**Background**

Conveyor builders need to halt loaded workpiece pallets at a station while the belt keeps running, then let them go on command. We will make a pneumatic stopper cylinder with a roller contact and built-in braking, sold to them from our catalogue. We turn, mill, grind, mould plastics, form sheet metal and assemble. Regular suppliers cover castings, forgings, extrusions, springs, sintered parts, heat treatment, plating and standard components.

**Goals**

- Stop 250 kg at 20 m/min or 320 kg at 15 m/min, with belt friction of 0.1. Mean deceleration is at most 5 m/s².
- Release a pallet that presses with 1,000 N, on 6 bar.
- Survive a brief push of 3,000 N.
- Stand in the stopping position when air fails.
- Come up under a passing pallet without lifting it.
- Let the user adjust braking to the load, and replace the worn brake with the stopper in place.
- Last two million stops.
- Yearly volume: 3,000.

**Constraints**

- Pallet undersides run 107.5 mm above the mounting face; their flat front edges are 20 mm high. Leave 8 mm clear on release.
- Room, moving parts included: 105 mm across the track, 120 mm along it, 105 mm below the mounting face.
- Mass: at most 2 kg.
- Mounting: four M8 screws on a 73 mm square.
- Air: filtered, 2 to 10 bar. Two G1/8 ports (ISO 228) lie 17 mm apart, 8.75 mm above the mounting face. Two M4 threads at the same height, 36 mm apart, take our valve plate. A second pair of G1/8 ports is reached from below.
- The ports must be able to face any of four sides relative to travel.
- It takes 6.4 mm slot-in piston switches, and an M8 x 1 inductive sensor that reports a stopped pallet.
- Environment: indoors, with dust and oil mist.

The designer's answer:

### What a pallet brings

At 20 m/min, 250 kg carry ½ × 250 × 0.333² = 13.9 J. A limit of 5 m/s² asks for 0.333² / (2 × 5) = 11 mm of braking travel. I aim for nearly 15 mm, over which the belt adds 0.1 × 250 × 9.81 × 0.0148 = 3.6 J. That makes 17.5 J. The 320 kg pallet at 15 m/min brings 14.6 J, so the lighter, faster one governs.

Two pushes follow. The 1,000 N one must not jam the release. The 3,000 N one only has to be survived.

### A lever that brakes one way and folds the other

A horizontal damper that faces the pallet is the simplest brake. But it cannot give way downwards: rising under a passing pallet, it would press up with the cylinder's full force. A lever with two rollers solves both. Pushed by a pallet, it swings from 34° to 8.7° off upright, and its 36.3 mm arm moves the rollers 14.8 mm. Pressed from above, it folds forward by up to 78°. About 31° is enough to pass under the pallet.

The rollers meet the pallet 4.6 mm above its underside and finish 10.4 mm above it, well within the 20 mm edge. Their top is then 128 mm above the mounting face. Clearing the pallet by 8 mm takes a little over 28 mm of drop, so the stroke is 30 mm.

### Where the damper goes

The pivot stands 82 mm above the mounting face when raised and 52 mm when lowered. With a flange 17.5 mm thick and 1 mm of air, 33.5 mm remain between pivot and fork foot. A damper 45 mm long, with its stop and thrust pin, needs 66.5 mm. It cannot stand in the head, so it stands inside a hollow piston rod.

I buy a sealed oil damper, 20 x 45 mm, rated 20 J over 6.5 mm. The lever uses 6.3 mm, worth 19.4 J. The 20.1 mm bore for it in a 32 mm rod leaves walls of 5.9 mm.

### Lowering under 1,000 N

Side load is what makes a stopper stick. The rollers push 115 mm above the middle of the rod's bush. A wear ring at the foot of the piston skirt sits 41 mm below it. Bush and ring then carry 3,800 and 2,800 N, and at a friction of 0.06 they drag with 400 N. Rollers, seals and return spring add an estimated 160 N.

A 50 mm bore gives (50² − 32²) × π/4 × 0.6 = 696 N down, against 560 N. A 40 mm bore gives only 271 N. Ring position matters as much: centred 5 mm below the piston's top, the span shrinks to 21.5 mm and the drag alone reaches 704 N.

Upwards the air gives 1,178 N, enough even if a pallet catches the rollers early. The spring alone gives 80 N when raised, against 8 N of weight and about 30 N of seal drag, so the head comes up without air. Both linings are PTFE. A wiper keeps dust off the bush.

### The stop under 3,000 N

At the end of braking the push has a 35.9 mm lever about the pivot: 108 N m. The heel's flat lands between 15.5 and 21 mm behind the pivot, so it presses with 5.1 to 6.9 kN. A hardened sleeve on the damper's nose takes this, and passes it through the damper casing, good for 8 kN, to a web in the rod. The force stays close to the rod's axis.

During braking a cam of 8 mm radius presses a flat-topped thrust pin with 20 J / 6.5 mm = 3.1 kN at the damper's full rating. A line about 10 mm long gives roughly 1,200 MPa, so the pin is to be 100Cr6 at 60 HRC and the heel induction-hardened; neither hardness, nor the sleeve's, is in the model yet. The pin slides in the sleeve, which keeps side load off the damper's plunger.

In the rod the bending is 3,000 × 115.4 = 346 N m. Where the piston's thread hollows it to 22 mm, that is 140 MPa, against 600 MPa for the tempered 420 stainless bar.

The fork's joint sees the pivot's two forces: 3 kN × 33.5 mm and up to 6.9 kN × 14 mm, together 197 N m, with 6.9 kN of upward pull. Clamped to 35 kN on a shoulder with a core radius of 7 mm, it stays shut up to (35 − 6.9) × 7 = 197 N m. That leaves no reserve, so tightening torque must be controlled. Its scatter alone can open the joint, so a wider shoulder or a higher clamping force has to be worked out before release. A hexagon in the rod's web holds the rod meanwhile; later the damper's tang stands in it.

### Four directions for the ports

An 8 mm guide rod in a notch at the fork's tail stops the head turning. The flange has four seats for it. To set the direction, the fitter unscrews the guide rod, turns the head and screws it into another seat.

If 1,000 N land on one roller, 14.1 mm off centre, the notch pushes with 542 N up to 40 mm above the flange. The guide rod sees about 440 MPa against a yield of 900 MPa, but the mouth of its 8 mm deep seat in cast aluminium is overstressed. At 3,000 N on one roller the guide rod itself would bend. Pallets must meet both rollers. Whether they always do is to be asked of the conveyor builders; if not, the guide needs a thicker rod and a steel-lined seat.

### Shapes that suit 3,000 a year

The barrel is an aluminium 6063 extrusion. Its six switch slots and the rib for the air passages come with the profile; bore, seats, holes and threads are machined afterwards. Milling the same shape from block would repeat those cuts on every barrel.

The flange is die-cast in A380, with draft, a cored underside and 4 mm walls; seats, bores and threads are machined. Fork and lever have windows, hollows and curved walls, so they are investment castings in 42CrMo4, tempered to 650 MPa. Round pieces are turned. The acetal rollers run directly on a steel axle.

### Air without hoses

Both flange ports lead through O-ringed passages down the barrel's rib, one to each chamber. The same passages end in the lower ports, which are plugged until wanted. There are no internal hoses or cables. A magnet on the piston works the switches, and a thread in each fork cheek takes the lever sensor.

### Assembly and service

1. Plug the barrel, fit the bottom cap and circlip, and stand the spring inside.
2. Lay the damping wheel on the rod, screw on the fork, slide the flange on from the foot and add the piston.
3. Lower this group into the barrel, tighten four M8 screws and fit the guide rod.
4. Drop in the damper with sleeve and thrust pin, secure wheel and keeper, then pin in the lever.

The damper comes out from above: lever out, keeper off, wheel screw slack. For new seals, the flange is opened and the piston unscrewed; the fork stays on.

### Check against the brief

- **Stopping energy:** met by calculation, 17.5 J against 19.4 J. The margin is a tenth, and a wrong damping setting uses it up, so the setting for each load must be found by trial.
- **Deceleration:** met, 0.333² / (2 × 0.0148) = 3.75 m/s² mean against 5.
- **Release under 1,000 N:** met by calculation at 6 bar with both rollers loaded equally, 696 N against 560 N; to be confirmed with worn linings. At 2 bar it lowers only with a light push.
- **3,000 N push:** not met yet; both rollers must share it, and the fork joint has no reserve. The pivot pin and the roller axle also bend at about 500 MPa, too much for untreated C45, and each roller's 3 mm flat sees over 200 MPa, which dents acetal. A stronger pin and axle, wider or harder rollers and a fork joint with reserve are needed, and then a test. It does not release under this load.
- **Raised without air:** met, with about 40 N to spare.
- **Rising under a pallet:** met; the lever folds by 31° of its 78°.
- **Adjustable braking:** met, by a hand wheel with 270° of travel, locked by a screw.
- **Brake change in place:** met.
- **Clearance on release:** met, 9.6 mm against 8 with the lever on its stop.
- **Room:** met, 94 of 105 mm across, 108 of 120 mm along with the lever folding, 91 of 105 mm below.
- **Mass:** met, 1.8 of 2 kg.
- **Mounting, ports, sensors and four directions:** met: holes on a 73 mm square; G1/8 17 mm and M4 36 mm apart, 8.75 mm up; 6.5 mm switch slots, M8 x 1 in the fork, four guide seats.
- **10 bar:** met by calculation; the thinnest wall round the barrel's pressurised bore, 3.5 mm at the screw threads, sees 1 × 25 / 3.5 = 7.1 MPa, against a yield of about 170 MPa.
- **Two million stops:** to be tested, above all the cam line, linings and return spring.
- **Dust and oil mist:** to be tested; wiper and nitrile seals are chosen for them.

design.py (build123d, millimetres) builds the pieces and their assembly, and ends with product, the parts list, where each made piece names the folder of its shop programs. Its other words: bodies: what moves as one, the first standing still; joins: how the copies of a body hold; joints: a tree, each at 0 in the pose drawn; after: joints that move first; holds_by: the pair that keeps a setting, or hand, or load; stops: copies that meet at the end of a range; followers: pushed along until they touch; springs: their two ends; order: each copy with the way it comes from, and how far; show: about six seconds of the product at work; stands: false if it is held, hung or bolted down; mounted: what a wall, door or bench holds; comes_out: pulls right out; part_of: the larger machine; carries: the load of its use; yearly: how many are made in a year; spec: the ratings, loads, sizes and flows of such a product; drives: what moves each axis; tools: tool points with their payload. Part 1 of 2:

FILE: design.py
"""Pneumatic pallet stopper, bore 50, stroke 30, with a damped roller lever. The pallet arrives from -y."""
import math

from build123d import *


UP = (Align.CENTER, Align.CENTER, Align.MIN)
DOWN = (Align.CENTER, Align.CENTER, Align.MAX)
SIDES = (-1, 1)


def sin(angle):
    return math.sin(math.radians(angle))


def cos(angle):
    return math.cos(math.radians(angle))


def tan(angle):
    return math.tan(math.radians(angle))


# Main sizes
BORE, STROKE, ROD_D = 50, 30, 32
EDGE = 0.5  # usual chamfer
LEAD, LEAD_ANGLE = 2, 20  # lead-in where a seal passes
SPIGOT_PLAY = 0.08

# Threads: diameter, pitch
M3, M4, M5, M8 = (3, 0.5), (4, 0.7), (5, 0.8), (8, 1.25)
G18 = (9.728, 0.907)  # air ports, ISO 228 G1/8
SENSOR_THREAD = (8, 1)  # for an M8 x 1 inductive sensor, IEC 60947-5-2
HEAD_THREAD, STUD_THREAD, NOSE_THREAD, GUIDE_THREAD = (27, 1), (22, 1), (14, 1), M5
ROOT_R = 0.4  # at the foot of a loaded shoulder

# O-rings and their grooves
COVER_RING, STUD_RING, PASSAGE_RING = (46, 2), (21, 2), (6, 1.5)  # bore, cord
GLAND_DEPTH, GLAND_W = 1.6, 2.7  # squeezes a 2 mm cord by a fifth
GLAND_D = BORE - 2 * GLAND_DEPTH
RECESS_D, RECESS_H = 9, 1.15  # for the passage rings

# Barrel
BARREL_W, BARREL_H = 64, 91
BARREL_CORNER, BARREL_FLAT = 27.5, 16.1  # the sides curve in from BARREL_FLAT to this half width
RIB_Y, RIB_FACE, RIB_ROOT = -39, 26.6, 33
SLOT_AT, SLOT_MOUTH, SLOT_W, SLOT_DEPTH, SLOT_LIP = 13.4, 5.3, 6.5, 5, 1.2  # T-slots for 6.4 mm piston switches
PROFILE_R = 0.4
SCREW_PITCH, PORT_X = 46, 8.5
SCREW_L, SCREW_THREAD_H = 25, 19
PASSAGE_Y, PASSAGE_D = -32.3, 5  # air passages down the rib
CROSS_HOLES = ((-PORT_X, 76), (PORT_X, 21.5))  # x, z: into the upper and the lower chamber
EXPANDER_D, EXPANDER_BALL = 4, 2.6
CROSS_D, EXPANDER_L = 3, 3.8
BYPASS_D, BYPASS_DEPTH, BYPASS_Z, BYPASS_H = 12, 1.3, 14.5, 9  # a scallop in the bore leads the air from the lower cross hole past the wear ring
FOOT_PORT_H, FOOT_PORT_DRILL, PLUG_L = 11, 13, 8  # for DIN 906 R1/8 plugs
CAP_SEAT_D, CAP_SEAT_H = 51, 8.3  # a cone above it leads the cap's O-ring into the bore
CLIP_GROOVE_D, CLIP_GROOVE_W, CLIP_Z, CLIP_T = 54, 2.15, 4.5, 2  # DIN 472 51 x 2
BYPASS_AT = Vector(PORT_X, -math.sqrt((BORE / 2) ** 2 - PORT_X**2)).normalized() * ((BORE - BYPASS_D) / 2 + BYPASS_DEPTH)

# Flange, from its underside
FLANGE_W, FLANGE_H = 93, 17.5
FLANGE_CORNER, FLANGE_FLAT = 43.8, 35
DRAFT, CORE_DRAFT, SKIM = 1, 2.5, 0.5  # degrees outside and inside; stock on machined faces
MOUNT_PITCH, CLEAR_D, SINK_D, MOUNT_SINK, SCREW_SINK = 73, 9, 14, 5, 8.5  # for ISO 4762 M8
PAD_W, PAD_H, PAD_PROUD = 54, 16, 1
PORT_Z, VALVE_X, GUIDE_R = FLANGE_H / 2, 18, 26
PORT_H, PORT_DRILL, VALVE_H, VALVE_DRILL = 8, 10, 7, 9  # depths
GUIDE_SEAT_H, GUIDE_THREAD_H, GUIDE_DRILL = 8, 15.2, 16.5  # an H7 seat takes the bending, the thread below only holds the guide rod down
SPIGOT_H, SPIGOT_GLAND = 13, 8.5
BUSH_D, BUSH_L, BUSH_TOP, BUSH_TIGHT, BUSH_LEAD = 38, 20, 12.5, 0.06, 1  # ISO 4379 32 x 38 x 20 in H7, as near the pallet as the wiper allows
BUSH_BORE = ROD_D + BUSH_TIGHT  # E6 as sold; pressing it in closes it to 32 H8
WIPER_D = 38
NECK_D, SEAL_D, SEAL_H, WIPER_Z, WIPER_H = 32.6, 40, 4, 13.5, 3  # grooves for the rod seal and the wiper
SEAL_Z = BUSH_TOP - BUSH_L - SEAL_H  # the air presses the seal against the bush's end
WALL, RIB_T, POCKET_R = 4, 3.5, 1.2  # the underside is cored out
HUB_D, SCREW_BOSS_D, MOUNT_BOSS_D, GUIDE_BOSS_D = 51.5, 18, 20.5, 12
SCREW_HOLE_D, SCREW_CORE_D = 9.5, 12  # the cover screws' cast holes widen towards the underside, and lighten the hub
PORT_BLOCK = 22  # half width of the metal left round the ports and valve holes
CORE_HOLES, CORE_HOLE_D = ((-12.2, -25.1), (-17.5, -33.5), (0, -36.5), (17.5, -33.5), (12.2, -25.1)), 4.5  # lighten that metal, and leave a land all round the passage O-rings
PAD_Y = -FLANGE_W / 2 - PAD_PROUD
FLANGE_TOP = BARREL_H + FLANGE_H

# Bottom cap, pads, piston and spring
CAP_H, CAP_RIM_H, CAP_FLOOR, CAP_GLAND, CAP_LEAD = 7.5, 1.7, 3, 3, 1
BUFFER_D, BUFFER_OD, BUFFER_T, BUFFER_SEAT_H = 38, 47, 3, 2
BARB_D, BARB_H = 39.2, 0.6  # keeps each pad on the piston
SPRING_D, SPRING_WIRE, SPRING_COILS, SPRING_FREE, SPRING_POCKET = 33.5, 2.4, 6, 100, 35  # 80 N raised, 136 N lowered; shot-peened; the pockets leave it room to swell
PISTON_D, PISTON_H, PISTON_POCKET = 49.5, 32, 22
WEAR_Z, WEAR_W, WEAR_T = 3.2, 8, 1.5  # at the foot of the skirt, as far from the bush as the cap allows
PISTON_SEAL_Z, PISTON_SEAL_D, PISTON_SEAL_W = 19.5, 43, 3
LIP, HEEL_TIGHT = 0.12, 0.3  # how far a seal is pressed back where it slides, and where it sits
MAGNET_D, MAGNET_OD, MAGNET_H = 40, 48, 4
STUD_H, RELIEF_W, RELIEF_DEPTH = 20, 2, 0.65
PILOT_D, PILOT_H, PILOT_LAND, PILOT_PLAY = STUD_RING[0] + 2 * GLAND_DEPTH, 9, 5, 0.03  # centres the rod on the piston; its O-ring lies above the land
SPANNER_AT, SPANNER_D, SPANNER_H = 11, 6, 5  # for a pin spanner, in the spring pocket
CAP_Z = CLIP_Z + CLIP_T
PISTON_TOP = BARREL_H - SPIGOT_H - (BUFFER_T - BUFFER_SEAT_H)
PISTON_Z = PISTON_TOP - PISTON_H
SPRING_Z = CAP_Z + CAP_FLOOR
SPRING_L = PISTON_Z + PISTON_POCKET - SPRING_Z

# Fork, from its underside
FORK_Z = FLANGE_TOP + STROKE + 1
FORK_W, FORK_GAP, CAST_R = 35, 20.6, 0.8
PIVOT_Y, PIVOT_H, PIVOT_D, CHEEK_R, FRONT_LEAN = -14, 33.5, 8, 9.5, 10
SENSOR_H, SENSOR_R = 29.5, 6.5
BASE_R, BASE_H, COLLAR_R, COLLAR_H = 19.3, 5, 16.6, 9.5
CHAMBER_R, WINDOW_BACK, WINDOW_TOP, BROW, BROW_L = 14.5, 10, 24.2, 1.5, 9
FLOOR_H, FLOOR_SLOPE = 22.5, 15
HAUNCH_R, LEDGE_Y, LEDGE_R = 4.5, -13, 2  # inside the windows a haunch leads the pivot's pull into the front wall; under the lever it is cut back to a ledge
SEAT_H = 21  # of the keeper
BACK_R, BACK_Y, BACK_H, BACK_ANGLE = 18.2, 21.3, 28, 40  # the back wall is round
LUG_Y, LUG_LOW, LUG_HIGH, LATCH_Y, LATCH_H, LATCH_DEPTH, LATCH_DRILL = 19.3, 1.5, 10.8, 15.8, 6.7, 5, 6.5  # pivots of the optional latch
TAIL_W, TAIL_Y, TAIL_H = 16.4, 32.3, 9
NOTCH_W, NOTCH_Y = 8.1, GUIDE_R - 0.5  # only its flanks touch the guide rod
LOCK_H, LOCK_BOSS_D, LOCK_FACE, LOCK_L = 15.5, 12, -21.6, 16
HEAD_PILOT_D, HEAD_PILOT_H, HEAD_SOCKET_H = 27.2, 2.5, 3  # centres the fork on the rod; the thread runs out above it
GRUB_H, GRUB_L, GRUB_KEY, GRUB_SOCKET, TIP_D, TIP_OUT, TIP_IN = 5.5, 6, 2, 2.5, 1.9, 0.9, 1  # a set screw whose brass tip spares the rod's thread
PIVOT_Z = FORK_Z + PIVOT_H

# Piston rod and guide rod
ROD_L, ROD_SHOULDER = FORK_Z + COLLAR_H - PISTON_TOP, FORK_Z - PISTON_TOP
ROD_BORE, ROD_SOCKET_H, ROD_THREAD_H, SOCKET_LEAD, SHOULDER_EDGE = 20.1, PILOT_H + 0.5, STUD_H + 1, 1.4, 0.1
KEY_AF, KEY_BORE, KEY_Z, KEY_H, KEY_LEAD = 14.1, 14.2, STUD_H + 3, 6.5, 1.1  # a web with a hexagon: a 14 mm key holds the rod by it, and later the damper stands in it
GUIDE_D, GUIDE_PROUD = 8, 48.5
GUIDE_PLAY, GUIDE_STUD, GUIDE_RELIEF_D, GUIDE_RELIEF_W = 0.03, 6, 3.9, 1.2
GUIDE_L = GUIDE_PROUD + GUIDE_SEAT_H
DRIVER_W, DRIVER_H = 1.2, 2  # screwdriver slot

# Lever, drawn as it stands on its stop
ARM, LEAN, SWING = 36.3, 34, 25.3  # 14.8 mm of braking travel
LEVER_W, WEB_W, WEB_GAP = 20, 19, 9
HUB_R, EYE_R, AXLE_D = 8, 6, 6
HEEL_L, HEEL_DROP, HEEL_TOP, HEEL_R, BACK_SLOPE = 22, 4.5, 3, 1, 47
CAM_Y, CAM_R, THROAT_R = 15.5, 8, 3  # the heel's flat, which lands on the stop sleeve, runs into a cam that bears on the thrust pin along a line
CROSS_RIB = (16.5, 21)
BACK_T, RAMP, RAMP_START = 3, 35, 10.5  # the spring's leg lies on the ramp
RIM, DISH = 2, 1.2  # side pockets
CATCH_AT, CATCH_D = (17, 0.3), 3  # for the optional latch's pin
CAM = Vector(CAM_Y, CAM_R - HEEL_DROP)
THROAT_ANGLE = math.degrees(math.acos(((HUB_R + THROAT_R) ** 2 + CAM.length**2 - (CAM_R + THROAT_R) ** 2) / (2 * (HUB_R + THROAT_R) * CAM.length)))
THROAT = (CAM.normalized() * (HUB_R + THROAT_R)).rotate(Axis.Z, -THROAT_ANGLE)  # centre of the round between hub and cam
EYE = (-ARM * sin(LEAN - SWING), ARM * cos(LEAN - SWING))
FRONT_EDGE = LEAN - math.degrees(math.asin((HUB_R - EYE_R) / ARM))  # from upright, at rest
SILL = (-CHEEK_R / cos(FRONT_LEAN) + (PIVOT_H - FLOOR_H) * tan(FRONT_LEAN), FLOOR_H - PIVOT_H)  # the slot's front edge, from the pivot
SILL_R, SILL_ANGLE = math.hypot(*SILL), math.degrees(math.atan2(SILL[1], SILL[0])) % 360
FOLD = SILL_ANGLE - 90 - math.degrees(math.asin(HUB_R / SILL_R)) - FRONT_EDGE  # until the webs lie on that edge

# Rollers and pins
ROLLER_D, ROLLER_W, ROLLER_R, ROLLER_BORE = 20, 8, 2.5, 6.1
PIN_L, PIN_PLAY, END_PLAY, SHIM_T = 43, 0.03, 0.1, 1
PIVOT_SHIM, AXLE_SHIM = 14, 12  # DIN 988
PIVOT_CLIP = dict(groove=7.6, slot=0.9, t=0.8, lug=3.2, back=1.5, gap=1.8)  # DIN 471 8 x 0.8
AXLE_CLIP = dict(groove=5.7, slot=0.8, t=0.7, lug=2.7, back=1.3, gap=1.5)  # DIN 471 6 x 0.7
ROLLER_X = LEVER_W / 2 + END_PLAY
AXLE_SHIM_X, PIVOT_SHIM_X = ROLLER_X + ROLLER_W + END_PLAY, FORK_W / 2 + END_PLAY
AXLE_CLIP_X, PIVOT_CLIP_X = AXLE_SHIM_X + SHIM_T + END_PLAY, PIVOT_SHIM_X + SHIM_T + END_PLAY

# Lever spring
COIL_WIRE, COIL_R, COIL_PITCH, COIL_TURNS, COIL_LEG, COIL_PRELOAD = 1, 5.25, 1.15, 6, 13, 55
COIL_START = SILL_ANGLE + math.degrees(math.acos((COIL_R + COIL_WIRE / 2) / SILL_R))
COIL_ANGLE = 360 * COIL_TURNS + 270 + RAMP + SWING - COIL_START
COIL_L = COIL_PITCH * COIL_ANGLE / 360

# Damper, its wheel and its thrust pin
DAMPER_D, DAMPER_L, DAMPER_STROKE, NOSE_H, TANG_H = 20, 45, 6.5, 6, 5  # the lever uses 6.3 of the stroke
DAMPER_Z = PISTON_TOP + KEY_Z + KEY_H
DAMPER_FOOT, DAMPER_TUBE, DAMPER_BORE, DAMPER_GLAND, DAMPER_FLOOR = 3, 17, 14, 12, 5  # 200 bar of oil give 3.1 kN
PLUNGER_D, PLUNGER_HEAD, RESET_D, RESET_WIRE = 8, 5, 10, 1
RESET_L = DAMPER_L - DAMPER_GLAND - PLUNGER_HEAD - DAMPER_FLOOR
THRUST_D, THRUST_H, THRUST_EDGE, SHANK_D, SHANK_L, SHANK_PLAY = 11, 16.5, 0.4, 4, 6, 0.15  # its top is flat, so the cam presses straight down
THRUST_TOP = PIVOT_Z + CAM.rotate(Axis.Z, SWING).Y - CAM_R  # touching the cam
WHEEL_D, WHEEL_H, WHEEL_HUB_D, WHEEL_HUB_H, WHEEL_BORE = 25.5, 8.5, 24.5, 2.5, 20.05
WHEEL_GRUB_H, WHEEL_GRUB_L = 5.5, 4  # reached through the left window
WHEEL_Z = FORK_Z + COLLAR_H

# Stop sleeve, which is screwed on the damper's nose, guides the thrust pin and stops the heel; and the keeper over its foot
SLEEVE_D, SLEEVE_FOOT_H, SLEEVE_THREAD_H, SLEEVE_CORE_H = 16, 14.5, NOSE_H + 1, NOSE_H + 3
SLEEVE_FLATS, SLEEVE_FLAT_Z = 17, 7  # for a spanner, and for the wheel's set screw
SLEEVE_Z = DAMPER_Z + DAMPER_L - NOSE_H
SLEEVE_H = PIVOT_Z - HEEL_DROP - SLEEVE_Z
KEEPER_W, KEEPER_T, KEEPER_NOSE, KEEPER_NOTCH, KEEPER_R = 20, 2, 3, 17, 0.6
KEEPER_SCREW, KEEPER_SCREW_L, KEEPER_CLEAR, KEEPER_THREAD_H, KEEPER_DRILL = (4, 17.5), 8, 4.5, 7.3, 8.5


def half_section(*points):
    """The (radius, z) outline of a turned piece."""
    with BuildSketch(Plane.XZ) as outline:
        with BuildLine():
            Polyline(*points, close=True)
        make_face()
    return outline.sketch


def band(inner_d, outer_d, z, height):
    """The section of a ring or groove."""
    return half_section((inner_d / 2, z), (outer_d / 2, z), (outer_d / 2, z + height), (inner_d / 2, z + height))


def drilled(*steps, mouth=EDGE, point=140):
    """A hole from z = 0 downward: (diameter, depth) steps, a chamfered mouth and the drill's point."""
    (d, depth), points = steps[0], [(0, 0)]
    points += [(d / 2 + mouth, 0), (d / 2, -mouth), (d / 2, -depth)] if mouth else [(d / 2, 0), (d / 2, -depth)]
    for d, deeper in steps[1:]:
        points += [(d / 2, -depth), (d / 2, -deeper)]
        depth = deeper
    with BuildPart() as hole:
        revolve(half_section(*points, (0, -depth - d / 2 / tan(point / 2))), Axis.Z)
    return hole.part


def tapped(thread, depth, drill, mouth=0.3):
    return drilled((thread[0], depth), (round(thread[0] - thread[1], 1), drill), mouth=mouth)


def rims(builder, radius, z):
    """The round edges of a turned piece at that radius and height."""
    return [e for e in builder.edges().filter_by(GeomType.CIRCLE) if abs(e.radius - radius) < 0.01 and abs(e.center().Z - z) < 0.01]


def facing(at, way):
    """The place of something whose z axis points that way."""
    return Location(Plane(at, z_dir=way))


def bowed_square(width, flat, corner):
    """A square whose left and right sides curve in towards its corners."""
    half = width / 2
    with BuildSketch() as outline:
        with BuildLine():
            Line((0, half), (corner, half))
            TangentArc((half, flat), (corner, half), tangent=(0, 1))
            Line((half, flat), (half, -flat))
            TangentArc((half, -flat), (corner, -half), tangent=(0, -1))
            Polyline((corner, -half), (0, -half), (0, half))
        make_face()
        mirror(about=Plane.YZ)
    return outline.sketch


def barrel_profile():
    """The outside of the extrusion."""
    half = BARREL_W / 2
    with BuildSketch() as profile:
        add(bowed_square(BARREL_W, BARREL_FLAT, BARREL_CORNER))
        Polygon((-RIB_ROOT / 2, -half), (-RIB_FACE / 2, RIB_Y), (RIB_FACE / 2, RIB_Y), (RIB_ROOT / 2, -half), align=None)
        with PolarLocations(half, 3, angular_range=270):
            with Locations((0, -SLOT_AT), (0, SLOT_AT)):
                Rectangle(2 * SLOT_DEPTH, SLOT_MOUTH, mode=Mode.SUBTRACT)
                with Locations((-SLOT_LIP, 0)):
                    Rectangle(SLOT_DEPTH - SLOT_LIP, SLOT_W, align=(Align.MAX, Align.CENTER), mode=Mode.SUBTRACT)
        fillet([v for v in profile.vertices() if v.Y < -half + 0.01], 2 * PROFILE_R)
        fillet([v for v in profile.vertices() if max(abs(v.X), abs(v.Y)) < half - SLOT_DEPTH + 0.01], PROFILE_R)
    return profile.sketch


def make_barrel():
    with BuildPart() as barrel:
        extrude(barrel_profile(), BARREL_H)
        r, seat = BORE / 2, CAP_SEAT_D / 2
        revolve(half_section((0, 0), (seat + EDGE, 0), (seat, EDGE), (seat, CAP_SEAT_H), (r, CAP_SEAT_H + (seat - r) / tan(30)), (r, BARREL_H - EDGE * 2),
                             (r + 2 * EDGE * tan(30), BARREL_H), (0, BARREL_H)), Axis.Z, mode=Mode.SUBTRACT)
        revolve(band(BORE, CLIP_GROOVE_D, CLIP_Z, CLIP_GROOVE_W), Axis.Z, mode=Mode.SUBTRACT)
        with Locations((BYPASS_AT.X, BYPASS_AT.Y, BYPASS_Z)):
            Cylinder(BYPASS_D / 2, BYPASS_H, align=UP, mode=Mode.SUBTRACT)
        with Locations((0, 0, BARREL_H)):
            with GridLocations(SCREW_PITCH, SCREW_PITCH, 2, 2):
                add(tapped(M8, SCREW_THREAD_H, BARREL_H), mode=Mode.SUBTRACT)
            with Locations(*[(side * PORT_X, PASSAGE_Y) for side in SIDES]):
                CounterBoreHole(PASSAGE_D / 2, RECESS_D / 2, RECESS_H)
        with Locations(*[facing((side * PORT_X, PASSAGE_Y, 0), (0, 0, -1)) for side in SIDES]):  # lower ports
            add(tapped(G18, FOOT_PORT_H, FOOT_PORT_DRILL), mode=Mode.SUBTRACT)
        with Locations(*[facing((x, RIB_Y, z), (0, -1, 0)) for x, z in CROSS_HOLES]):
            add(drilled((EXPANDER_D, EXPANDER_L), (CROSS_D, -RIB_Y - r + 2 * CROSS_D), mouth=0.3), mode=Mode.SUBTRACT)
    return barrel.part


def pocket_outline(inset, start):
    """One of the pockets that keep the die casting's walls even, between a rib and the bosses of a corner."""
    with BuildSketch() as pocket:
        wall = FLANGE_W / 2 - WALL - inset
        Polygon((start + inset, start + inset), (wall, start + inset), (wall, wall), align=None)
        for at, d in (((0, 0), HUB_D), ((GUIDE_R, 0), GUIDE_BOSS_D), ((SCREW_PITCH / 2,) * 2, SCREW_BOSS_D), ((MOUNT_PITCH / 2,) * 2, MOUNT_BOSS_D)):
            with Locations(Location(at, 135)):
                Circle(d / 2 + inset, mode=Mode.SUBTRACT)
        fillet(pocket.vertices(), POCKET_R)
    return pocket.sketch


def flange_pocket(start, stock):
    depth = FLANGE_H - WALL
    with BuildPart() as pocket:
        loft([Pos(0, 0, z) * pocket_outline(z * tan(CORE_DRAFT), start) for z in (-stock, depth)], ruled=True)
        fillet(pocket.faces().sort_by(Axis.Z)[-1].edges(), CAST_R)
        mirror(about=Plane.XZ)
    return pocket.part


def core_pin(stock):
    with BuildPart() as pin:
        with BuildSketch(Plane.XY.offset(-stock)):
            Circle(CORE_HOLE_D / 2)
        extrude(amount=FLANGE_H - WALL + stock, taper=CORE_DRAFT)
        fillet(pin.edges().group_by(Axis.Z)[-1], CAST_R)
    return pin.part


def flange_plate(stock=0):
    """Plate and pad as the die forms them, with stock on the faces that are machined."""
    flare = (SCREW_CORE_D - SCREW_HOLE_D) / 2 / (FLANGE_H - SCREW_SINK)
    with BuildPart() as plate:
        loft([Pos(0, 0, z) * bowed_square(FLANGE_W - 2 * z * tan(DRAFT), FLANGE_FLAT, FLANGE_CORNER - z * tan(DRAFT)) for z in (-stock, FLANGE_H + stock)], ruled=True)
        with Locations((0, PAD_Y - stock, -stock)):
            Box(PAD_W, PAD_PROUD + WALL / 2, PAD_H + stock, align=(Align.CENTER, Align.MIN, Align.MIN))
        with PolarLocations(0, 3, angular_range=270):
            add(flange_pocket(RIB_T / 2, stock), mode=Mode.SUBTRACT)
        add(flange_pocket(PORT_BLOCK, stock), rotation=(0, 0, -90), mode=Mode.SUBTRACT)
        with Locations(*CORE_HOLES):
            add(core_pin(stock), mode=Mode.SUBTRACT)
        with Locations((0, 0, FLANGE_H - SCREW_SINK + stock)):  # the cover screws' holes stay as cast
            with GridLocations(SCREW_PITCH, SCREW_PITCH, 2, 2):
                Cone(SCREW_CORE_D / 2 + stock * flare, SCREW_HOLE_D / 2 - stock * flare, FLANGE_H - SCREW_SINK + 2 * stock, align=DOWN, mode=Mode.SUBTRACT)
    return plate.part


def make_flange():
    r = (BORE - SPIGOT_PLAY) / 2
    with BuildPart() as flange:
        add(flange_plate())
        chamfer(flange.faces().sort_by(Axis.Z)[-1].outer_wire().edges(), EDGE)
        chamfer(flange.faces().sort_by(Axis.Z)[0].outer_wire().edges(), EDGE)
        revolve(half_section((0, -SPIGOT_H), (r - LEAD * tan(LEAD_ANGLE), -SPIGOT_H), (r, LEAD - SPIGOT_H), (r, 0), (0, 0)), Axis.Z)
        revolve(band(GLAND_D, BORE, -SPIGOT_GLAND, GLAND_W), Axis.Z, mode=Mode.SUBTRACT)
        revolve(half_section((0, -SPIGOT_H), (BUSH_D / 2 + BUSH_LEAD * tan(LEAD_ANGLE), -SPIGOT_H), (BUSH_D / 2, BUSH_LEAD - SPIGOT_H), (BUSH_D / 2, BUSH_TOP), (NECK_D / 2, BUSH_TOP),
                             (NECK_D / 2, WIPER_Z), (WIPER_D / 2, WIPER_Z), (WIPER_D / 2, FLANGE_H - 0.3), (WIPER_D / 2 + 0.3, FLANGE_H), (0, FLANGE_H)), Axis.Z, mode=Mode.SUBTRACT)
        for z, height in ((SEAL_Z, SEAL_H), (WIPER_Z, WIPER_H)):
            revolve(band(NECK_D, SEAL_D, z, height), Axis.Z, mode=Mode.SUBTRACT)
        with Locations((0, 0, FLANGE_H)):
            with GridLocations(MOUNT_PITCH, MOUNT_PITCH, 2, 2):
                add(drilled((SINK_D, MOUNT_SINK), point=180), mode=Mode.SUBTRACT)
                with Locations((0, 0, -MOUNT_SINK)):
                    add(drilled((CLEAR_D, FLANGE_H - MOUNT_SINK), point=180), mode=Mode.SUBTRACT)
            with GridLocations(SCREW_PITCH, SCREW_PITCH, 2, 2):
                add(drilled((SINK_D, SCREW_SINK), point=180), mode=Mode.SUBTRACT)
            with PolarLocations(GUIDE_R, 4):  # the guide rod's four places set the head
                add(drilled((GUIDE_D, GUIDE_SEAT_H), (GUIDE_THREAD[0], GUIDE_THREAD_H), (GUIDE_THREAD[0] - GUIDE_THREAD[1], GUIDE_DRILL), point=180), mode=Mode.SUBTRACT)
        for side in SIDES:
            with Locations(facing((side * PORT_X, PAD_Y, PORT_Z), (0, -1, 0))):
                add(tapped(G18, PORT_H, PORT_DRILL, EDGE), mode=Mode.SUBTRACT)
                add(drilled((PASSAGE_D, PASSAGE_Y - PAD_Y + PASSAGE_D / 2), mouth=0), mode=Mode.SUBTRACT)
            with Locations(facing((side * PORT_X, PASSAGE_Y, 0), (0, 0, -1))):  # down to the barrel
                add(drilled((PASSAGE_D - 0.5, PORT_Z), mouth=0), mode=Mode.SUBTRACT)
            with Locations(facing((side * VALVE_X, PAD_Y, PORT_Z), (0, -1, 0))):
                add(tapped(M4, VALVE_H, VALVE_DRILL), mode=Mode.SUBTRACT)
    return flange.part


def make_bottom_cap():
    rim, r = (CAP_SEAT_D - SPIGOT_PLAY) / 2, (BORE - SPIGOT_PLAY) / 2
    with BuildPart() as cap:
        revolve(half_section((0, 0), (rim - 0.3, 0), (rim, 0.3), (rim, CAP_RIM_H), (r, CAP_RIM_H), (r, CAP_H - CAP_LEAD),
                             (r - CAP_LEAD * tan(LEAD_ANGLE), CAP_H), (0, CAP_H)), Axis.Z)
        revolve(band(GLAND_D, BORE, CAP_GLAND, GLAND_W), Axis.Z, mode=Mode.SUBTRACT)
        with Locations((0, 0, CAP_H)):
            add(drilled((SPRING_POCKET, CAP_H - CAP_FLOOR), point=180), mode=Mode.SUBTRACT)
    return cap.part


def make_piston():
    r, step, stud = PISTON_D / 2, PISTON_H - BUFFER_SEAT_H, STUD_THREAD[0] / 2
    barb, pilot, neck, top = BARB_D / 2, (PILOT_D - PILOT_PLAY) / 2, PISTON_H + PILOT_H, PISTON_H + STUD_H
    with BuildPart() as piston:
        revolve(half_section((0, 0), (barb - 0.3, 0), (barb, 0.3), (barb, BUFFER_SEAT_H), (r - 0.3, BUFFER_SEAT_H), (r, BUFFER_SEAT_H + 0.3),
                             (r, step - MAGNET_H - 0.3), (r - 0.3, step - MAGNET_H), (MAGNET_D / 2, step - MAGNET_H),
                             (MAGNET_D / 2, step - 0.3), (MAGNET_D / 2 - 0.3, step), (barb, step), (barb, PISTON_H - 0.3), (barb - 0.3, PISTON_H),
                             (pilot, PISTON_H), (pilot, neck - EDGE), (pilot - EDGE, neck), (stud, neck), (stud, top - 0.7), (stud - 0.7, top), (0, top)), Axis.Z)
        fillet(rims(piston, pilot, PISTON_H), ROOT_R)
        for z in (BARB_H, step):
            revolve(band(BUFFER_D, BORE, z, BUFFER_SEAT_H - BARB_H), Axis.Z, mode=Mode.SUBTRACT)
        revolve(band(BORE - 2 * WEAR_T, BORE, WEAR_Z, WEAR_W + 0.2), Axis.Z, mode=Mode.SUBTRACT)
        revolve(band(PISTON_SEAL_D, BORE, PISTON_SEAL_Z, PISTON_SEAL_W), Axis.Z, mode=Mode.SUBTRACT)
        revolve(band(STUD_RING[0], BORE, PISTON_H + PILOT_LAND, GLAND_W), Axis.Z, mode=Mode.SUBTRACT)
        revolve(band(2 * (stud - RELIEF_DEPTH), BORE, neck, RELIEF_W), Axis.Z, mode=Mode.SUBTRACT)
        with Locations(facing((0, 0, 0), (0, 0, -1))):
            add(drilled((SPRING_POCKET, PISTON_POCKET), point=180), mode=Mode.SUBTRACT)
        with Locations(*[facing((side * SPANNER_AT, 0, PISTON_POCKET), (0, 0, -1)) for side in SIDES]):
            add(drilled((SPANNER_D, SPANNER_H), mouth=0, point=118), mode=Mode.SUBTRACT)
    return piston.part


def make_piston_rod():
    """It enters wiper, bush and seal foot first, so the lead-in is there and the fork's shoulder keeps its full width."""
    r, head, pilot, bore = ROD_D / 2 - PIN_PLAY, HEAD_THREAD[0] / 2, (HEAD_PILOT_D - PILOT_PLAY) / 2, ROD_BORE / 2
    socket, stud, core = PILOT_D / 2, STUD_THREAD[0] / 2, (STUD_THREAD[0] - STUD_THREAD[1]) / 2
    key, floor, run_out = KEY_BORE / 2, KEY_Z + KEY_H, ROD_SHOULDER + HEAD_PILOT_H
    with BuildPart() as rod:
        revolve(half_section((socket + SOCKET_LEAD * tan(LEAD_ANGLE), 0), (r - LEAD * tan(LEAD_ANGLE), 0), (r, LEAD), (r, ROD_SHOULDER - SHOULDER_EDGE), (r - SHOULDER_EDGE, ROD_SHOULDER),
                             (pilot, ROD_SHOULDER), (pilot, run_out), (head, run_out + 0.2), (head, ROD_L - EDGE), (head - EDGE, ROD_L), (bore + EDGE, ROD_L), (bore, ROD_L - EDGE),
                             (bore, floor), (key + KEY_LEAD, floor), (key, floor - KEY_LEAD), (key, KEY_Z), (core, KEY_Z),
                             (core, ROD_THREAD_H), (stud, ROD_THREAD_H), (stud, ROD_SOCKET_H), (socket, ROD_SOCKET_H), (socket, SOCKET_LEAD)), Axis.Z)
        fillet(rims(rod, pilot, ROD_SHOULDER), ROOT_R)
        with BuildSketch(Plane.XY.offset(KEY_Z)):
            RegularPolygon(KEY_AF / 2, 6, major_radius=False)
        extrude(amount=KEY_H, mode=Mode.SUBTRACT)
    return rod.part


def make_guide_rod():
    """It stands on its shoulder, at z = 0, in the bottom of its seat."""
    r, stud, relief = (GUIDE_D - GUIDE_PLAY) / 2, GUIDE_THREAD[0] / 2, GUIDE_RELIEF_D / 2
    with BuildPart() as guide:
        revolve(half_section((0, -GUIDE_STUD), (stud - EDGE, -GUIDE_STUD), (stud, EDGE - GUIDE_STUD), (stud, -GUIDE_RELIEF_W), (relief, -GUIDE_RELIEF_W), (relief, 0),
                             (r - 0.3, 0), (r, 0.3), (r, GUIDE_L - 0.6), (r - 0.6, GUIDE_L), (0, GUIDE_L)), Axis.Z)
        with Locations((0, 0, GUIDE_L)):
            Box(DRIVER_W, 2 * GUIDE_D, DRIVER_H, align=DOWN, mode=Mode.SUBTRACT)
    return guide.part


def back_outline(y_from):
    """Plan of the fork's back wall, which the keeper follows."""
    x, y = BACK_R * cos(BACK_ANGLE), BACK_R * sin(BACK_ANGLE)
    flat = x - (BACK_Y - y) * tan(BACK_ANGLE)
    with BuildSketch() as plan:
        Circle(BACK_R)
        Polygon((x, y), (flat, BACK_Y), (-flat, BACK_Y), (-x, y), align=None)
        with Locations((0, y_from)):
            Rectangle(FORK_W - 2 * CAST_R, FORK_W, align=(Align.CENTER, Align.MIN), mode=Mode.INTERSECT)
        fillet(plan.vertices().group_by(Axis.Y)[-1], 3)
    return plan.sketch


def fork_slot(stock=0):
    """The room between the cheeks, down to the collar."""
    with BuildPart() as room:
        with BuildSketch(Plane.YZ):
            floor = [(y, FLOOR_H + (y - PIVOT_Y - SILL[0]) * tan(FLOOR_SLOPE)) for y in (-TAIL_Y, PIVOT_Y)]
            Polygon(*floor, (0, floor[1][1]), (0, 2 * PIVOT_H), (-TAIL_Y, 2 * PIVOT_H), align=None)
        extrude(amount=FORK_GAP / 2, both=True)
        fillet(room.edges().filter_by(Axis.X, reverse=True).filter_by_position(Axis.Z, 0, PIVOT_H), CAST_R)  # the cheeks' roots
        with Locations((0, 0, SEAT_H + stock)):
            Box(FORK_GAP, TAIL_Y, 2 * PIVOT_H - SEAT_H - stock, align=(Align.CENTER, Align.MIN, Align.MIN))
        with BuildSketch(Plane.XY.offset(COLLAR_H)):
            Circle(CHAMBER_R)
            Rectangle(FORK_GAP, CHAMBER_R, align=(Align.CENTER, Align.MAX))
            with Locations((0, LEDGE_Y)):
                RectangleRounded(FORK_GAP, FORK_W, LEDGE_R, align=(Align.CENTER, Align.MIN), mode=Mode.INTERSECT)
        extrude(amount=PIVOT_H)
    return room.part


def fork_casting(stock=0):
    """The fork as the wax die forms it, with stock on its seats."""
    nose = (PIVOT_Y - CHEEK_R * cos(FRONT_LEAN), PIVOT_H - CHEEK_R * sin(FRONT_LEAN))
    foot = (nose[0] + (nose[1] + stock) * tan(FRONT_LEAN), -stock)
    with BuildPart() as fork:
        with BuildSketch(Plane.YZ) as side:  # front wall, cheeks and sensor bosses
            Polygon(foot, (WINDOW_BACK, -stock), (WINDOW_BACK, BASE_H), (0, BASE_H), (0, PIVOT_H), (PIVOT_Y, PIVOT_H), nose, align=None)
            with Locations((PIVOT_Y, PIVOT_H)):
                Circle(CHEEK_R)
            with Locations((0, SENSOR_H)):
                Circle(SENSOR_R)
                Rectangle(-PIVOT_Y, SENSOR_R, align=(Align.MAX, Align.MIN))
            with Locations((-CHAMBER_R, BASE_H)):
                Rectangle(FORK_W, WINDOW_TOP - BASE_H, align=Align.MIN, mode=Mode.SUBTRACT)
            fillet([v for v in side.vertices() if abs(v.X + CHAMBER_R) < 0.01 and v.Y < PIVOT_H], CAST_R)
            fillet(side.vertices().sort_by_distance((PIVOT_Y + CHEEK_R, SENSOR_H + SENSOR_R))[0], 2)
        extrude(amount=FORK_W / 2, both=True)
        borders = [e for e in fork.edges() if abs(abs(e.center().X) - FORK_W / 2) < 0.01]
        fillet([e for e in borders if e.center().Z > WINDOW_TOP + 0.1 or e.center().Y < foot[0]], CAST_R)
        with BuildSketch(Plane.XZ.offset(CHAMBER_R - CAST_R)):  # brow over each window
            Polygon((FORK_W / 2 - BROW, WINDOW_TOP), (FORK_W / 2, WINDOW_TOP), (FORK_W / 2, WINDOW_TOP + BROW), align=None)
            mirror(about=Plane.YZ)
        extrude(amount=-BROW_L, mode=Mode.SUBTRACT)
        with BuildSketch(Plane.YZ):  # haunch
            with Locations((HAUNCH_R - CHAMBER_R, WINDOW_TOP - HAUNCH_R)):
                Rectangle(HAUNCH_R, HAUNCH_R, align=(Align.MAX, Align.MIN))
                Circle(HAUNCH_R, mode=Mode.SUBTRACT)
        extrude(amount=FORK_W / 2 - BROW, both=True)
        extrude(back_outline(WINDOW_BACK), BACK_H)
        extrude(Pos(0, 0, WINDOW_TOP) * back_outline(SENSOR_R / 2), BACK_H - WINDOW_TOP)
        with BuildSketch(Plane.XY.offset(-stock)):  # the base swells round the rod
            Circle(BASE_R)
            with Locations((0, -CHAMBER_R)):
                Rectangle(2 * FORK_W, FORK_W + CHAMBER_R, align=(Align.CENTER, Align.MIN), mode=Mode.INTERSECT)
            add(back_outline(WINDOW_BACK))
        extrude(amount=BASE_H + stock)
        fillet(rims(fork, BASE_R, BASE_H), CAST_R)
        with BuildSketch(Plane.XZ) as collar:
            Polygon((0, 1), (COLLAR_R + CAST_R + 0.1, 1), (COLLAR_R + CAST_R + 0.1, BASE_H), (COLLAR_R, BASE_H), (COLLAR_R, COLLAR_H), (0, COLLAR_H), align=None)
            fillet(collar.vertices().sort_by_distance((COLLAR_R, BASE_H))[0], CAST_R)
        revolve(axis=Axis.Z)
        with BuildSketch(Plane.YZ) as lug:
            Polygon((WINDOW_BACK, LUG_LOW), (LATCH_Y + 0.5, LUG_LOW), (LUG_Y, LATCH_H - 1.5), (LUG_Y, LUG_HIGH), (WINDOW_BACK, LUG_HIGH), align=None)
            fillet(lug.vertices().filter_by_position(Axis.X, LATCH_Y, LUG_Y), CAST_R)
        extrude(amount=FORK_W / 2, both=True)
        with BuildSketch(Plane.XY.offset(-stock)) as tail:
            Rectangle(TAIL_W, TAIL_Y, align=(Align.CENTER, Align.MIN))
            fillet(tail.vertices().group_by(Axis.Y)[-1], CAST_R)
            with Locations((0, NOTCH_Y + GUIDE_D)):
                SlotCenterToCenter(2 * GUIDE_D, NOTCH_W - 2 * stock, rotation=90, mode=Mode.SUBTRACT)
        extrude(amount=TAIL_H + stock)
        with Locations(facing((0, LOCK_FACE - stock, LOCK_H), (0, 1, 0))):
            Cylinder(LOCK_BOSS_D / 2, stock - LOCK_FACE - COLLAR_R, align=UP)
        add(fork_slot(stock), mode=Mode.SUBTRACT)
    return fork.part


def make_fork():
    with BuildPart() as fork:
        add(fork_casting())
        with Locations(facing((0, 0, 0), (0, 0, -1))):
            add(drilled((HEAD_PILOT_D, HEAD_SOCKET_H), (HEAD_THREAD[0], COLLAR_H), mouth=0.3, point=180), mode=Mode.SUBTRACT)
        with BuildSketch(Plane.YZ):
            with Locations((PIVOT_Y, PIVOT_H)):
                Circle(PIVOT_D / 2)
            with Locations((0, SENSOR_H)):
                Circle(SENSOR_THREAD[0] / 2)
        extrude(amount=FORK_W, both=True, mode=Mode.SUBTRACT)
        for side in SIDES:
            with Locations(facing((side * FORK_W / 2, PIVOT_Y, PIVOT_H), (side, 0, 0))):
                add(drilled((PIVOT_D, 1), mouth=0.3, point=180), mode=Mode.SUBTRACT)
            with Locations(facing((side * FORK_W / 2, LATCH_Y, LATCH_H), (side, 0, 0))):
                add(tapped(M4, LATCH_DEPTH, LATCH_DRILL, 0), mode=Mode.SUBTRACT)
            with Locations((side * KEEPER_SCREW[0], KEEPER_SCREW[1], SEAT_H)):
                add(tapped(M4, KEEPER_THREAD_H, KEEPER_DRILL), mode=Mode.SUBTRACT)
        with Locations(facing((0, LOCK_FACE, LOCK_H), (0, -1, 0))):
            Hole(M8[0] / 2, -LOCK_FACE - CHAMBER_R + 1)
        with Locations(facing((0, GUIDE_R - GUIDE_D / 4, GRUB_H), (0, 1, 0))):  # set screw against the rod
            Hole(M4[0] / 2, GUIDE_R / 2)
    return fork.part


def make_stop_sleeve():
    r, foot, bore, nose, core = SLEEVE_D / 2, DAMPER_D / 2, THRUST_D / 2, NOSE_THREAD[0] / 2, (NOSE_THREAD[0] - NOSE_THREAD[1]) / 2
    with BuildPart() as sleeve:
        revolve(half_section((nose + 0.3, 0), (foot - 0.3, 0), (foot, 0.3), (foot, SLEEVE_FOOT_H), (r, SLEEVE_FOOT_H), (r, SLEEVE_H - 0.3), (r - 0.3, SLEEVE_H), (bore + 0.3, SLEEVE_H),
                             (bore, SLEEVE_H - 0.3), (bore, SLEEVE_CORE_H), (core, SLEEVE_CORE_H), (core, SLEEVE_THREAD_H), (nose, SLEEVE_THREAD_H), (nose, 0.3)), Axis.Z)
        fillet(rims(sleeve, r, SLEEVE_FOOT_H), ROOT_R)
        with Locations((0, 0, SLEEVE_FLAT_Z)):
            with PolarLocations(SLEEVE_FLATS / 2, 2):
                Box(DAMPER_D, DAMPER_D, SLEEVE_H, align=(Align.MIN, Align.CENTER, Align.MIN), mode=Mode.SUBTRACT)
    return sleeve.part


def make_keeper():
    with BuildPart() as keeper:
        with BuildSketch() as plan:
            add(back_outline(KEEPER_NOSE))
            Rectangle(KEEPER_W, 2 * TAIL_Y, mode=Mode.INTERSECT)
            Circle(KEEPER_NOTCH / 2, mode=Mode.SUBTRACT)
            fillet(plan.vertices().group_by(Axis.Y)[0], KEEPER_R)
        extrude(amount=KEEPER_T)
        with Locations(*[(side * KEEPER_SCREW[0], KEEPER_SCREW[1], KEEPER_T) for side in SIDES]):
            Hole(KEEPER_CLEAR / 2)
    return keeper.part


def lever_back(z):
    """How far behind the pivot the lever's sloping back lies at that height."""
    return HEEL_L - (z - HEEL_TOP) / tan(BACK_SLOPE)


def lever_outline(stock=0):
    front, neck = FRONT_EDGE - SWING, EYE[0] + EYE_R
    knee = (neck, HEEL_TOP + (HEEL_L - neck) * tan(BACK_SLOPE))
    cam_end = CAM + (THROAT - CAM).normalized() * (CAM_R + stock)
    with BuildSketch() as outline:
        with BuildLine():
            Polyline((CAM_Y, -HEEL_DROP - stock), (HEEL_L, -HEEL_DROP - stock), (HEEL_L, HEEL_TOP), knee, (neck, EYE[1]), EYE,
                     (EYE[0] - EYE_R * cos(front), EYE[1] - EYE_R * sin(front)), (-HUB_R * cos(front), -HUB_R * sin(front)), (0, 0), THROAT, cam_end)
            RadiusArc(cam_end, (CAM_Y, -HEEL_DROP - stock), -CAM_R - stock)
        make_face()
        Circle(HUB_R)
        with Locations(THROAT):
            Circle(THROAT_R - stock, mode=Mode.SUBTRACT)
        with Locations(EYE):
            Circle(EYE_R)
        fillet(outline.vertices().sort_by_distance(knee)[0], 5)
        fillet(outline.vertices().group_by(Axis.X)[-1], HEEL_R)
    return outline.sketch


def lever_hollow():
    """The room between the webs, above and below the cross rib."""
    low, high = CROSS_RIB
    inset, ramp = BACK_T / sin(BACK_SLOPE), (COIL_R + COIL_WIRE / 2) / cos(RAMP)
    y = (lever_back(-ramp) - inset) / (1 + tan(RAMP) / tan(BACK_SLOPE))  # where the ramp meets the back
    with BuildPart() as hollow:
        with BuildSketch(Plane.YZ) as side:
            Polygon((-ARM, -ARM), (RAMP_START, -ARM), (RAMP_START, RAMP_START * tan(RAMP) - ramp), (y, y * tan(RAMP) - ramp), (lever_back(low) - inset, low), (-ARM, low), align=None)
            fillet([v for v in side.vertices() if v.X > 0 and v.Y > -HUB_R], 1)
            with Locations((0, high)):
                Rectangle(2 * ARM, ARM, align=(Align.CENTER, Align.MIN))
        extrude(amount=WEB_GAP / 2, both=True)
        borders = [e for e in hollow.edges() if abs(abs(e.center().X) - WEB_GAP / 2) < 0.01]
        fillet([e for e in borders if -ARM + 1 < e.center().Y < ARM - 1 and -ARM + 1 < e.center().Z < ARM], CAST_R)
    return hollow.part


def lever_casting(stock=0):
    """The lever as the wax die forms it, with stock on its bosses and its heel."""
    inset, top = RIM / sin(BACK_SLOPE), CROSS_RIB[1] + 2
    with BuildPart() as lever:
        extrude(Plane.YZ * lever_outline(stock), WEB_W / 2, both=True)
        with BuildSketch(Plane.YZ.offset(WEB_W / 2), Plane.YZ.offset(DISH - WEB_W / 2)) as dish:
            Polygon((-HUB_R + 1, RIM - HEEL_DROP), (HEEL_L - RIM, RIM - HEEL_DROP), (HEEL_L - RIM, HEEL_TOP + (RIM - inset) * tan(BACK_SLOPE)), (lever_back(top) - inset, top), (-HUB_R + 1, top), align=None)
            Circle(HUB_R + 1, mode=Mode.SUBTRACT)
            with Locations(THROAT):
                Circle(THROAT_R + RIM, mode=Mode.SUBTRACT)
            fillet(dish.vertices(), 1)
        extrude(amount=-DISH, mode=Mode.SUBTRACT)
        with BuildSketch(Plane.YZ):
            Circle(HUB_R - CAST_R)
            with Locations(EYE):
                Circle(EYE_R - CAST_R)
        extrude(amount=LEVER_W / 2 + stock, both=True)
        add(lever_hollow(), mode=Mode.SUBTRACT)
    return lever.part


def make_lever():
    with BuildPart() as lever:
        add(lever_casting())
        for side in SIDES:
            for d, at in ((PIVOT_D, (0, 0)), (AXLE_D, EYE)):
                with Locations(facing((side * LEVER_W / 2, *at), (side, 0, 0))):
                    add(drilled((d, LEVER_W / 2), mouth=0.3, point=180), mode=Mode.SUBTRACT)
        with BuildSketch(Plane.YZ):
            with Locations(CATCH_AT):
                Circle(CATCH_D / 2)
        extrude(amount=LEVER_W, both=True, mode=Mode.SUBTRACT)
    return lever.part


def grooved_pin(d, clip, clip_x):
    with BuildPart() as pin:
        Cylinder((d - PIN_PLAY) / 2, PIN_L)
        chamfer(pin.edges().filter_by(GeomType.CIRCLE), EDGE)
        for z in (clip_x, -clip_x - clip["slot"]):
            revolve(band(clip["groove"], 2 * d, z, clip["slot"]), Axis.Z, mode=Mode.SUBTRACT)
    return pin.part


def make_pivot_pin():
    return grooved_pin(PIVOT_D, PIVOT_CLIP, PIVOT_CLIP_X)


def make_roller_axle():
    return grooved_pin(AXLE_D, AXLE_CLIP, AXLE_CLIP_X)


def make_roller():
    with BuildPart() as roller:
        Cylinder(ROLLER_D / 2, ROLLER_W, align=UP)
        fillet(roller.edges().filter_by(GeomType.CIRCLE), ROLLER_R)
        Hole(ROLLER_BORE / 2)
        chamfer([e for e in roller.edges().filter_by(GeomType.CIRCLE) if abs(e.radius - ROLLER_BORE / 2) < 0.01], 0.3)
    return roller.part


def make_knurled_wheel():
    r, hub, bore = WHEEL_D / 2, WHEEL_HUB_D / 2, WHEEL_BORE / 2
    with BuildPart() as wheel:
        revolve(half_section((bore + 0.3, 0), (hub - 0.3, 0), (hub, 0.3), (hub, WHEEL_HUB_H - r + hub), (r, WHEEL_HUB_H), (r, WHEEL_H - EDGE), (r - EDGE, WHEEL_H),
                             (bore + 0.3, WHEEL_H), (bore, WHEEL_H - 0.3), (bore, 0.3)), Axis.Z)
        with Locations(facing((-r, 0, WHEEL_GRUB_H), (-1, 0, 0))):
            Hole(M3[0] / 2, r / 2)
    return wheel.part


def make_thrust_pin():
    r, shank = (THRUST_D - PILOT_PLAY) / 2, (SHANK_D - SHANK_PLAY) / 2
    with BuildPart() as pin:
        Cylinder(r, THRUST_H, align=UP)
        Cylinder(shank, SHANK_L, align=DOWN)
        chamfer(rims(pin, r, 0) + rims(pin, r, THRUST_H) + rims(pin, shank, -SHANK_L), THRUST_EDGE)
        fillet(rims(pin, shank, 0), EDGE)
    return pin.part


def coil_point(angle, z, along=0):
    """A point of the lever spring, along the tangent from its coil."""
    return Vector(COIL_R * cos(angle) - along * sin(angle), COIL_R * sin(angle) + along * cos(angle), z)


COIL_TIPS = (coil_point(0, 0, -COIL_LEG), coil_point(COIL_ANGLE, COIL_L, COIL_LEG))


def make_lever_spring():
    with BuildPart() as spring:
        with BuildLine() as path:
            Line(COIL_TIPS[0], coil_point(0, 0))
            Helix(COIL_PITCH, COIL_L, COIL_R)
            Line(coil_point(COIL_ANGLE, COIL_L), COIL_TIPS[1])
        with BuildSketch(Plane(COIL_TIPS[0], z_dir=coil_point(0, 0) - COIL_TIPS[0])):
            Circle(COIL_WIRE / 2)
        sweep(path=path.wire())
    return spring.part


def ring(inner_d, outer_d, height):
    with BuildPart() as part:
        revolve(band(inner_d, outer_d, 0, height), Axis.Z)
    return part.part


def make_return_spring():
    """The room that the fitted coil takes."""
    return ring(SPRING_D - 2 * SPRING_WIRE, SPRING_D, SPRING_L)

# Bought parts


def make_damper_casing():
    """Outer tube and gland, with a threaded nose; turning it about the throttle tube sets the damping."""
    r, tube, nose, gland, shoulder = DAMPER_D / 2, DAMPER_TUBE / 2 + 0.03, NOSE_THREAD[0] / 2, PLUNGER_D / 2 + 0.03, DAMPER_L - NOSE_H
    with BuildPart() as casing:
        revolve(half_section((tube, DAMPER_FOOT), (r - 0.3, DAMPER_FOOT), (r, DAMPER_FOOT + 0.3), (r, shoulder - 0.3), (r - 0.3, shoulder), (nose, shoulder), (nose, DAMPER_L - EDGE),
                             (nose - EDGE, DAMPER_L), (gland, DAMPER_L), (gland, DAMPER_L - DAMPER_GLAND), (tube, DAMPER_L - DAMPER_GLAND)), Axis.Z)
        with Locations((0, 0, shoulder - 1)):  # spanner flats
            with PolarLocations(SLEEVE_FLATS / 2, 2):
                Box(DAMPER_D, DAMPER_D, DAMPER_GLAND - NOSE_H - 2, align=(Align.MIN, Align.CENTER, Align.MAX), mode=Mode.SUBTRACT)
    return casing.part


def make_damper_throttle():
    """Pressure tube with its row of orifices; its hexagon stands in the rod's web."""
    top = DAMPER_L - DAMPER_GLAND
    with BuildPart() as tube:
        revolve(half_section((0, 0), (DAMPER_D / 2 - 0.6, 0), (DAMPER_D / 2 - 0.1, EDGE), (DAMPER_D / 2 - 0.1, DAMPER_FOOT), (DAMPER_TUBE / 2, DAMPER_FOOT), (DAMPER_TUBE / 2, top),
                             (DAMPER_BORE / 2, top), (DAMPER_BORE / 2, DAMPER_FLOOR), (0, DAMPER_FLOOR)), Axis.Z)
        with BuildSketch():
            RegularPolygon(KEY_AF / 2 - 0.1, 6, major_radius=False)
        extrude(amount=-TANG_H)
        with Locations(*[facing((0, DAMPER_TUBE / 2, top - PLUNGER_HEAD - k * DAMPER_STROKE / 4), (0, 1, 0)) for k in range(1, 5)]):
            Hole(0.4, DAMPER_TUBE / 4)
    return tube.part


def make_damper_plunger():
    length = THRUST_TOP - THRUST_H - (DAMPER_Z + DAMPER_FLOOR + RESET_L)
    with BuildPart() as plunger:
        Cylinder(DAMPER_BORE / 2 - 0.03, PLUNGER_HEAD, align=UP)
        Cylinder(PLUNGER_D / 2, length, align=UP)
        with Locations((0, 0, length)):
            add(drilled((SHANK_D, SHANK_L + 1)), mode=Mode.SUBTRACT)
    return plunger.part


def make_damper_spring():
    return ring(RESET_D - 2 * RESET_WIRE, RESET_D, RESET_L)


def make_rod_bush():
    """Wound glass fibre with a PTFE lining; its lower end backs the rod seal."""
    r, out = BUSH_BORE / 2, (BUSH_D + BUSH_TIGHT) / 2
    lead = out - BUSH_LEAD * tan(LEAD_ANGLE)
    with BuildPart() as bush:
        revolve(half_section((r + 0.3, 0), (lead, 0), (out, BUSH_LEAD), (out, BUSH_L - BUSH_LEAD), (lead, BUSH_L), (r + 0.3, BUSH_L), (r, BUSH_L - 0.3), (r, 0.3)), Axis.Z)
    return bush.part


def make_rod_seal():
    """U-cup with thin lips, open towards the pressure."""
    r, out = ROD_D / 2 - PIN_PLAY, SEAL_D / 2
    with BuildPart() as seal:
        revolve(half_section((r + 0.3, 0.5), (r + 0.7, 0.5), (r + 1.4, 2.5), (out - 1.4, 2.5), (out - 0.7, 0.5), (out - 0.1, 0.5), (out + HEEL_TIGHT, 1), (out, 2.8), (out, SEAL_H),
                             (r + 0.3, SEAL_H), (r + 0.3, 2.8), (r - LIP, 1)), Axis.Z)
    return seal.part


def make_wiper():
    """Its foot snaps into the groove; its lip leans up against the rod."""
    r, out, neck, top = ROD_D / 2 - PIN_PLAY, SEAL_D / 2, WIPER_D / 2, FLANGE_H - WIPER_Z
    with BuildPart() as wiper:
        revolve(half_section((r + 1.2, 0), (out, 0), (out, WIPER_H), (neck, WIPER_H), (neck, top - 0.6), (r + 1.2, top - 0.6), (r + 0.5, top), (r - LIP, top), (r + 1.2, WIPER_H / 2)), Axis.Z)
    return wiper.part


def make_piston_seal():
    """Double-acting: a thin web, folded like a Z, holds the sliding bead lightly against the bore."""
    seat, lip, half = PISTON_SEAL_D / 2 - HEEL_TIGHT, BORE / 2 + LIP, PISTON_SEAL_W / 2 - 0.3
    with BuildPart() as seal:
        with BuildSketch(Plane.XZ):
            for x in (seat + half / 2, lip - half / 2):
                with Locations((x, 0)):
                    Ellipse(half / 2, half)
            with Locations(((seat + lip) / 2, 0)):
                Rectangle(lip - seat - half, half / 2, rotation=25)
        revolve(axis=Axis.Z)
    return seal.part


def make_wear_ring():
    with BuildPart() as strip:
        add(ring(BORE - 2 * WEAR_T, BORE - 0.06, WEAR_W))
        with Locations((0, BORE / 2, WEAR_W / 2)):
            Box(1, 4 * WEAR_T, 3 * WEAR_W, rotation=(0, 30, 0), mode=Mode.SUBTRACT)
    return strip.part


def make_magnet():
    return ring(MAGNET_D + 0.1, MAGNET_OD, MAGNET_H)


def make_end_pad():
    """Its bead snaps behind the piston's barb; its grooves let the air under a piston that rests on it."""
    with BuildPart() as pad:
        add(ring(BUFFER_D - 0.4, BUFFER_OD, BUFFER_T))
        with Locations((0, 0, BUFFER_T)):
            Hole(BARB_D / 2 + 0.1, BUFFER_T - BUFFER_SEAT_H + BARB_H)
        with Locations((0, 0, BUFFER_T)):
            with PolarLocations(BUFFER_D / 2, 6):
                Box(BUFFER_OD - BUFFER_D + 2, 4, 0.8, align=DOWN, mode=Mode.SUBTRACT)
    return pad.part


def o_ring(bore, cord):
    with BuildPart() as part:
        Torus((bore + cord) / 2, cord / 2)
    return part.part


def make_bore_circlip():
    outer, lug, back, hole, gap = CLIP_GROOVE_D / 2, 6.5, 4.7, 2.5, 7.6
    reach, across = outer - lug + hole, gap / 2 + hole
    turn = math.degrees(math.asin(across / reach))
    with BuildPart() as clip:
        with BuildSketch() as flat:
            Circle(outer + back)
            with Locations((0, -0.2 * back)):
                Circle(outer - 0.8 * back, mode=Mode.SUBTRACT)
            with Locations(Rot(0, 0, turn) * Pos(-gap / 4, -outer)):
                Rectangle(2 * hole + gap / 2, 2 * lug)
            mirror(about=Plane.YZ)
            Circle(outer, mode=Mode.INTERSECT)
            Rectangle(gap, 2 * outer, align=(Align.CENTER, Align.MAX), mode=Mode.SUBTRACT)
            fillet(flat.vertices(), 0.2 * back)
            with Locations(*[(side * across, -reach * cos(turn)) for side in SIDES]):
                Circle(hole / 2, mode=Mode.SUBTRACT)
        extrude(amount=CLIP_T)
    return clip.part


def shaft_circlip(groove, slot, t, lug, back, gap, wide=2.4, hole=1.2):
    inner, across = groove / 2, gap / 2 + wide / 2
    with BuildPart() as clip:
        with BuildSketch() as flat:
            with Locations((0, 0.2 * back)):
                Circle(inner + 0.8 * back)
            with Locations(*[(side * across, -0.6 * inner) for side in SIDES]):
                Rectangle(wide, inner + lug, align=(Align.CENTER, Align.MAX))
            Circle(inner + lug, mode=Mode.INTERSECT)
            Circle(inner, mode=Mode.SUBTRACT)
            Rectangle(gap, inner + 2 * lug, align=(Align.CENTER, Align.MAX), mode=Mode.SUBTRACT)
            fillet(flat.vertices(), 0.15 * back)
            with Locations(*[(side * across, -math.sqrt((inner + lug - hole) ** 2 - across**2)) for side in SIDES]):
                Circle(hole / 2, mode=Mode.SUBTRACT)
        extrude(amount=t)
    return clip.part


def cap_screw(d, length, head_d, key):
    with BuildPart() as screw:
        revolve(half_section((0, -length), (0.42 * d, -length), (d / 2, 0.08 * d - length), (d / 2, 0), (head_d / 2, 0), (head_d / 2, 0.9 * d), (head_d / 2 - 0.1 * d, d), (0, d)), Axis.Z)
        with BuildSketch(Plane.XY.offset(d)):
            RegularPolygon(key / 2, 6, major_radius=False)
        extrude(amount=-0.55 * d, mode=Mode.SUBTRACT)
    return screw.part


def set_screw(d, length, key):
    with BuildPart() as screw:
        Cylinder(d / 2, length, align=DOWN)
        chamfer(screw.edges().filter_by(GeomType.CIRCLE), 0.09 * d)
        with BuildSketch():
            RegularPolygon(key / 2, 6, major_radius=False)
        extrude(amount=-0.39 * length, mode=Mode.SUBTRACT)
    return screw.part


def make_fork_set_screw():
    with BuildPart() as screw:
        with Locations((0, 0, TIP_OUT)):
            Cylinder(M4[0] / 2, GRUB_L - TIP_OUT, align=UP)
        chamfer(screw.edges().filter_by(GeomType.CIRCLE), 0.6 * M4[1])
        with Locations((0, 0, TIP_OUT)):
            Cylinder(TIP_D / 2, TIP_IN, align=UP, mode=Mode.SUBTRACT)
        with BuildSketch(Plane.XY.offset(GRUB_L)):
            RegularPolygon(GRUB_KEY / 2, 6, major_radius=False)
        extrude(amount=-GRUB_SOCKET, mode=Mode.SUBTRACT)
    return screw.part


def make_brass_tip():
    with BuildPart() as tip:
        Cylinder(TIP_D / 2, TIP_OUT + TIP_IN, align=UP)
        chamfer(tip.edges().sort_by(Axis.Z)[0], 0.08 * TIP_D)
    return tip.part


def make_lock_nut():
    flats, height = 13, 4
    with BuildPart() as nut:
        with BuildSketch():
            RegularPolygon(flats / 2, 6, major_radius=False)
        extrude(amount=height)
        revolve(half_section((M8[0] / 2, 0), (flats / 2, 0), (flats / 2 + 1.2, 0.7), (flats / 2 + 1.2, height - 0.7), (flats / 2, height), (M8[0] / 2, height)), Axis.Z, mode=Mode.INTERSECT)
    return nut.part


def make_port_plug():
    with BuildPart() as plug:
        Cone(G18[0] / 2 - PLUG_L / 64, G18[0] / 2 + PLUG_L / 64, PLUG_L, align=DOWN)  # the thread tapers 1:16
        chamfer(plug.edges().filter_by(GeomType.CIRCLE), 0.6 * G18[1])
        with BuildSketch():
            RegularPolygon(2.5, 6, major_radius=False)
        extrude(amount=-PLUG_L / 2, mode=Mode.SUBTRACT)
    return plug.part


def make_expander_sleeve():
    with BuildPart() as sleeve:
        Cylinder(EXPANDER_D / 2 + 0.045, EXPANDER_L, align=UP)  # as the ball has spread it
        with Locations((0, 0, EXPANDER_L)):
            Hole(EXPANDER_BALL / 2, EXPANDER_BALL + 0.2)
    return sleeve.part


def make_expander_ball():
    with BuildPart() as ball:
        Sphere(EXPANDER_BALL / 2)
    return ball.part


PIVOT = Pos(0, PIVOT_Y, PIVOT_Z)
AXLE_Y, AXLE_Z = PIVOT_Y - ARM * sin(LEAN), PIVOT_Z + ARM * cos(LEAN)
AXLE = Pos(0, AXLE_Y, AXLE_Z)
COIL = PIVOT * Location(Plane.YZ) * Pos(0, 0, -COIL_L / 2) * Rot(0, 0, COIL_START)
PASSAGES = [(side * PORT_X, PASSAGE_Y) for side in SIDES]
FORWARD = (0, -1, 0)
GRUB = facing((0, HEAD_THREAD[0] / 2, FORK_Z + GRUB_H), (0, 1, 0))
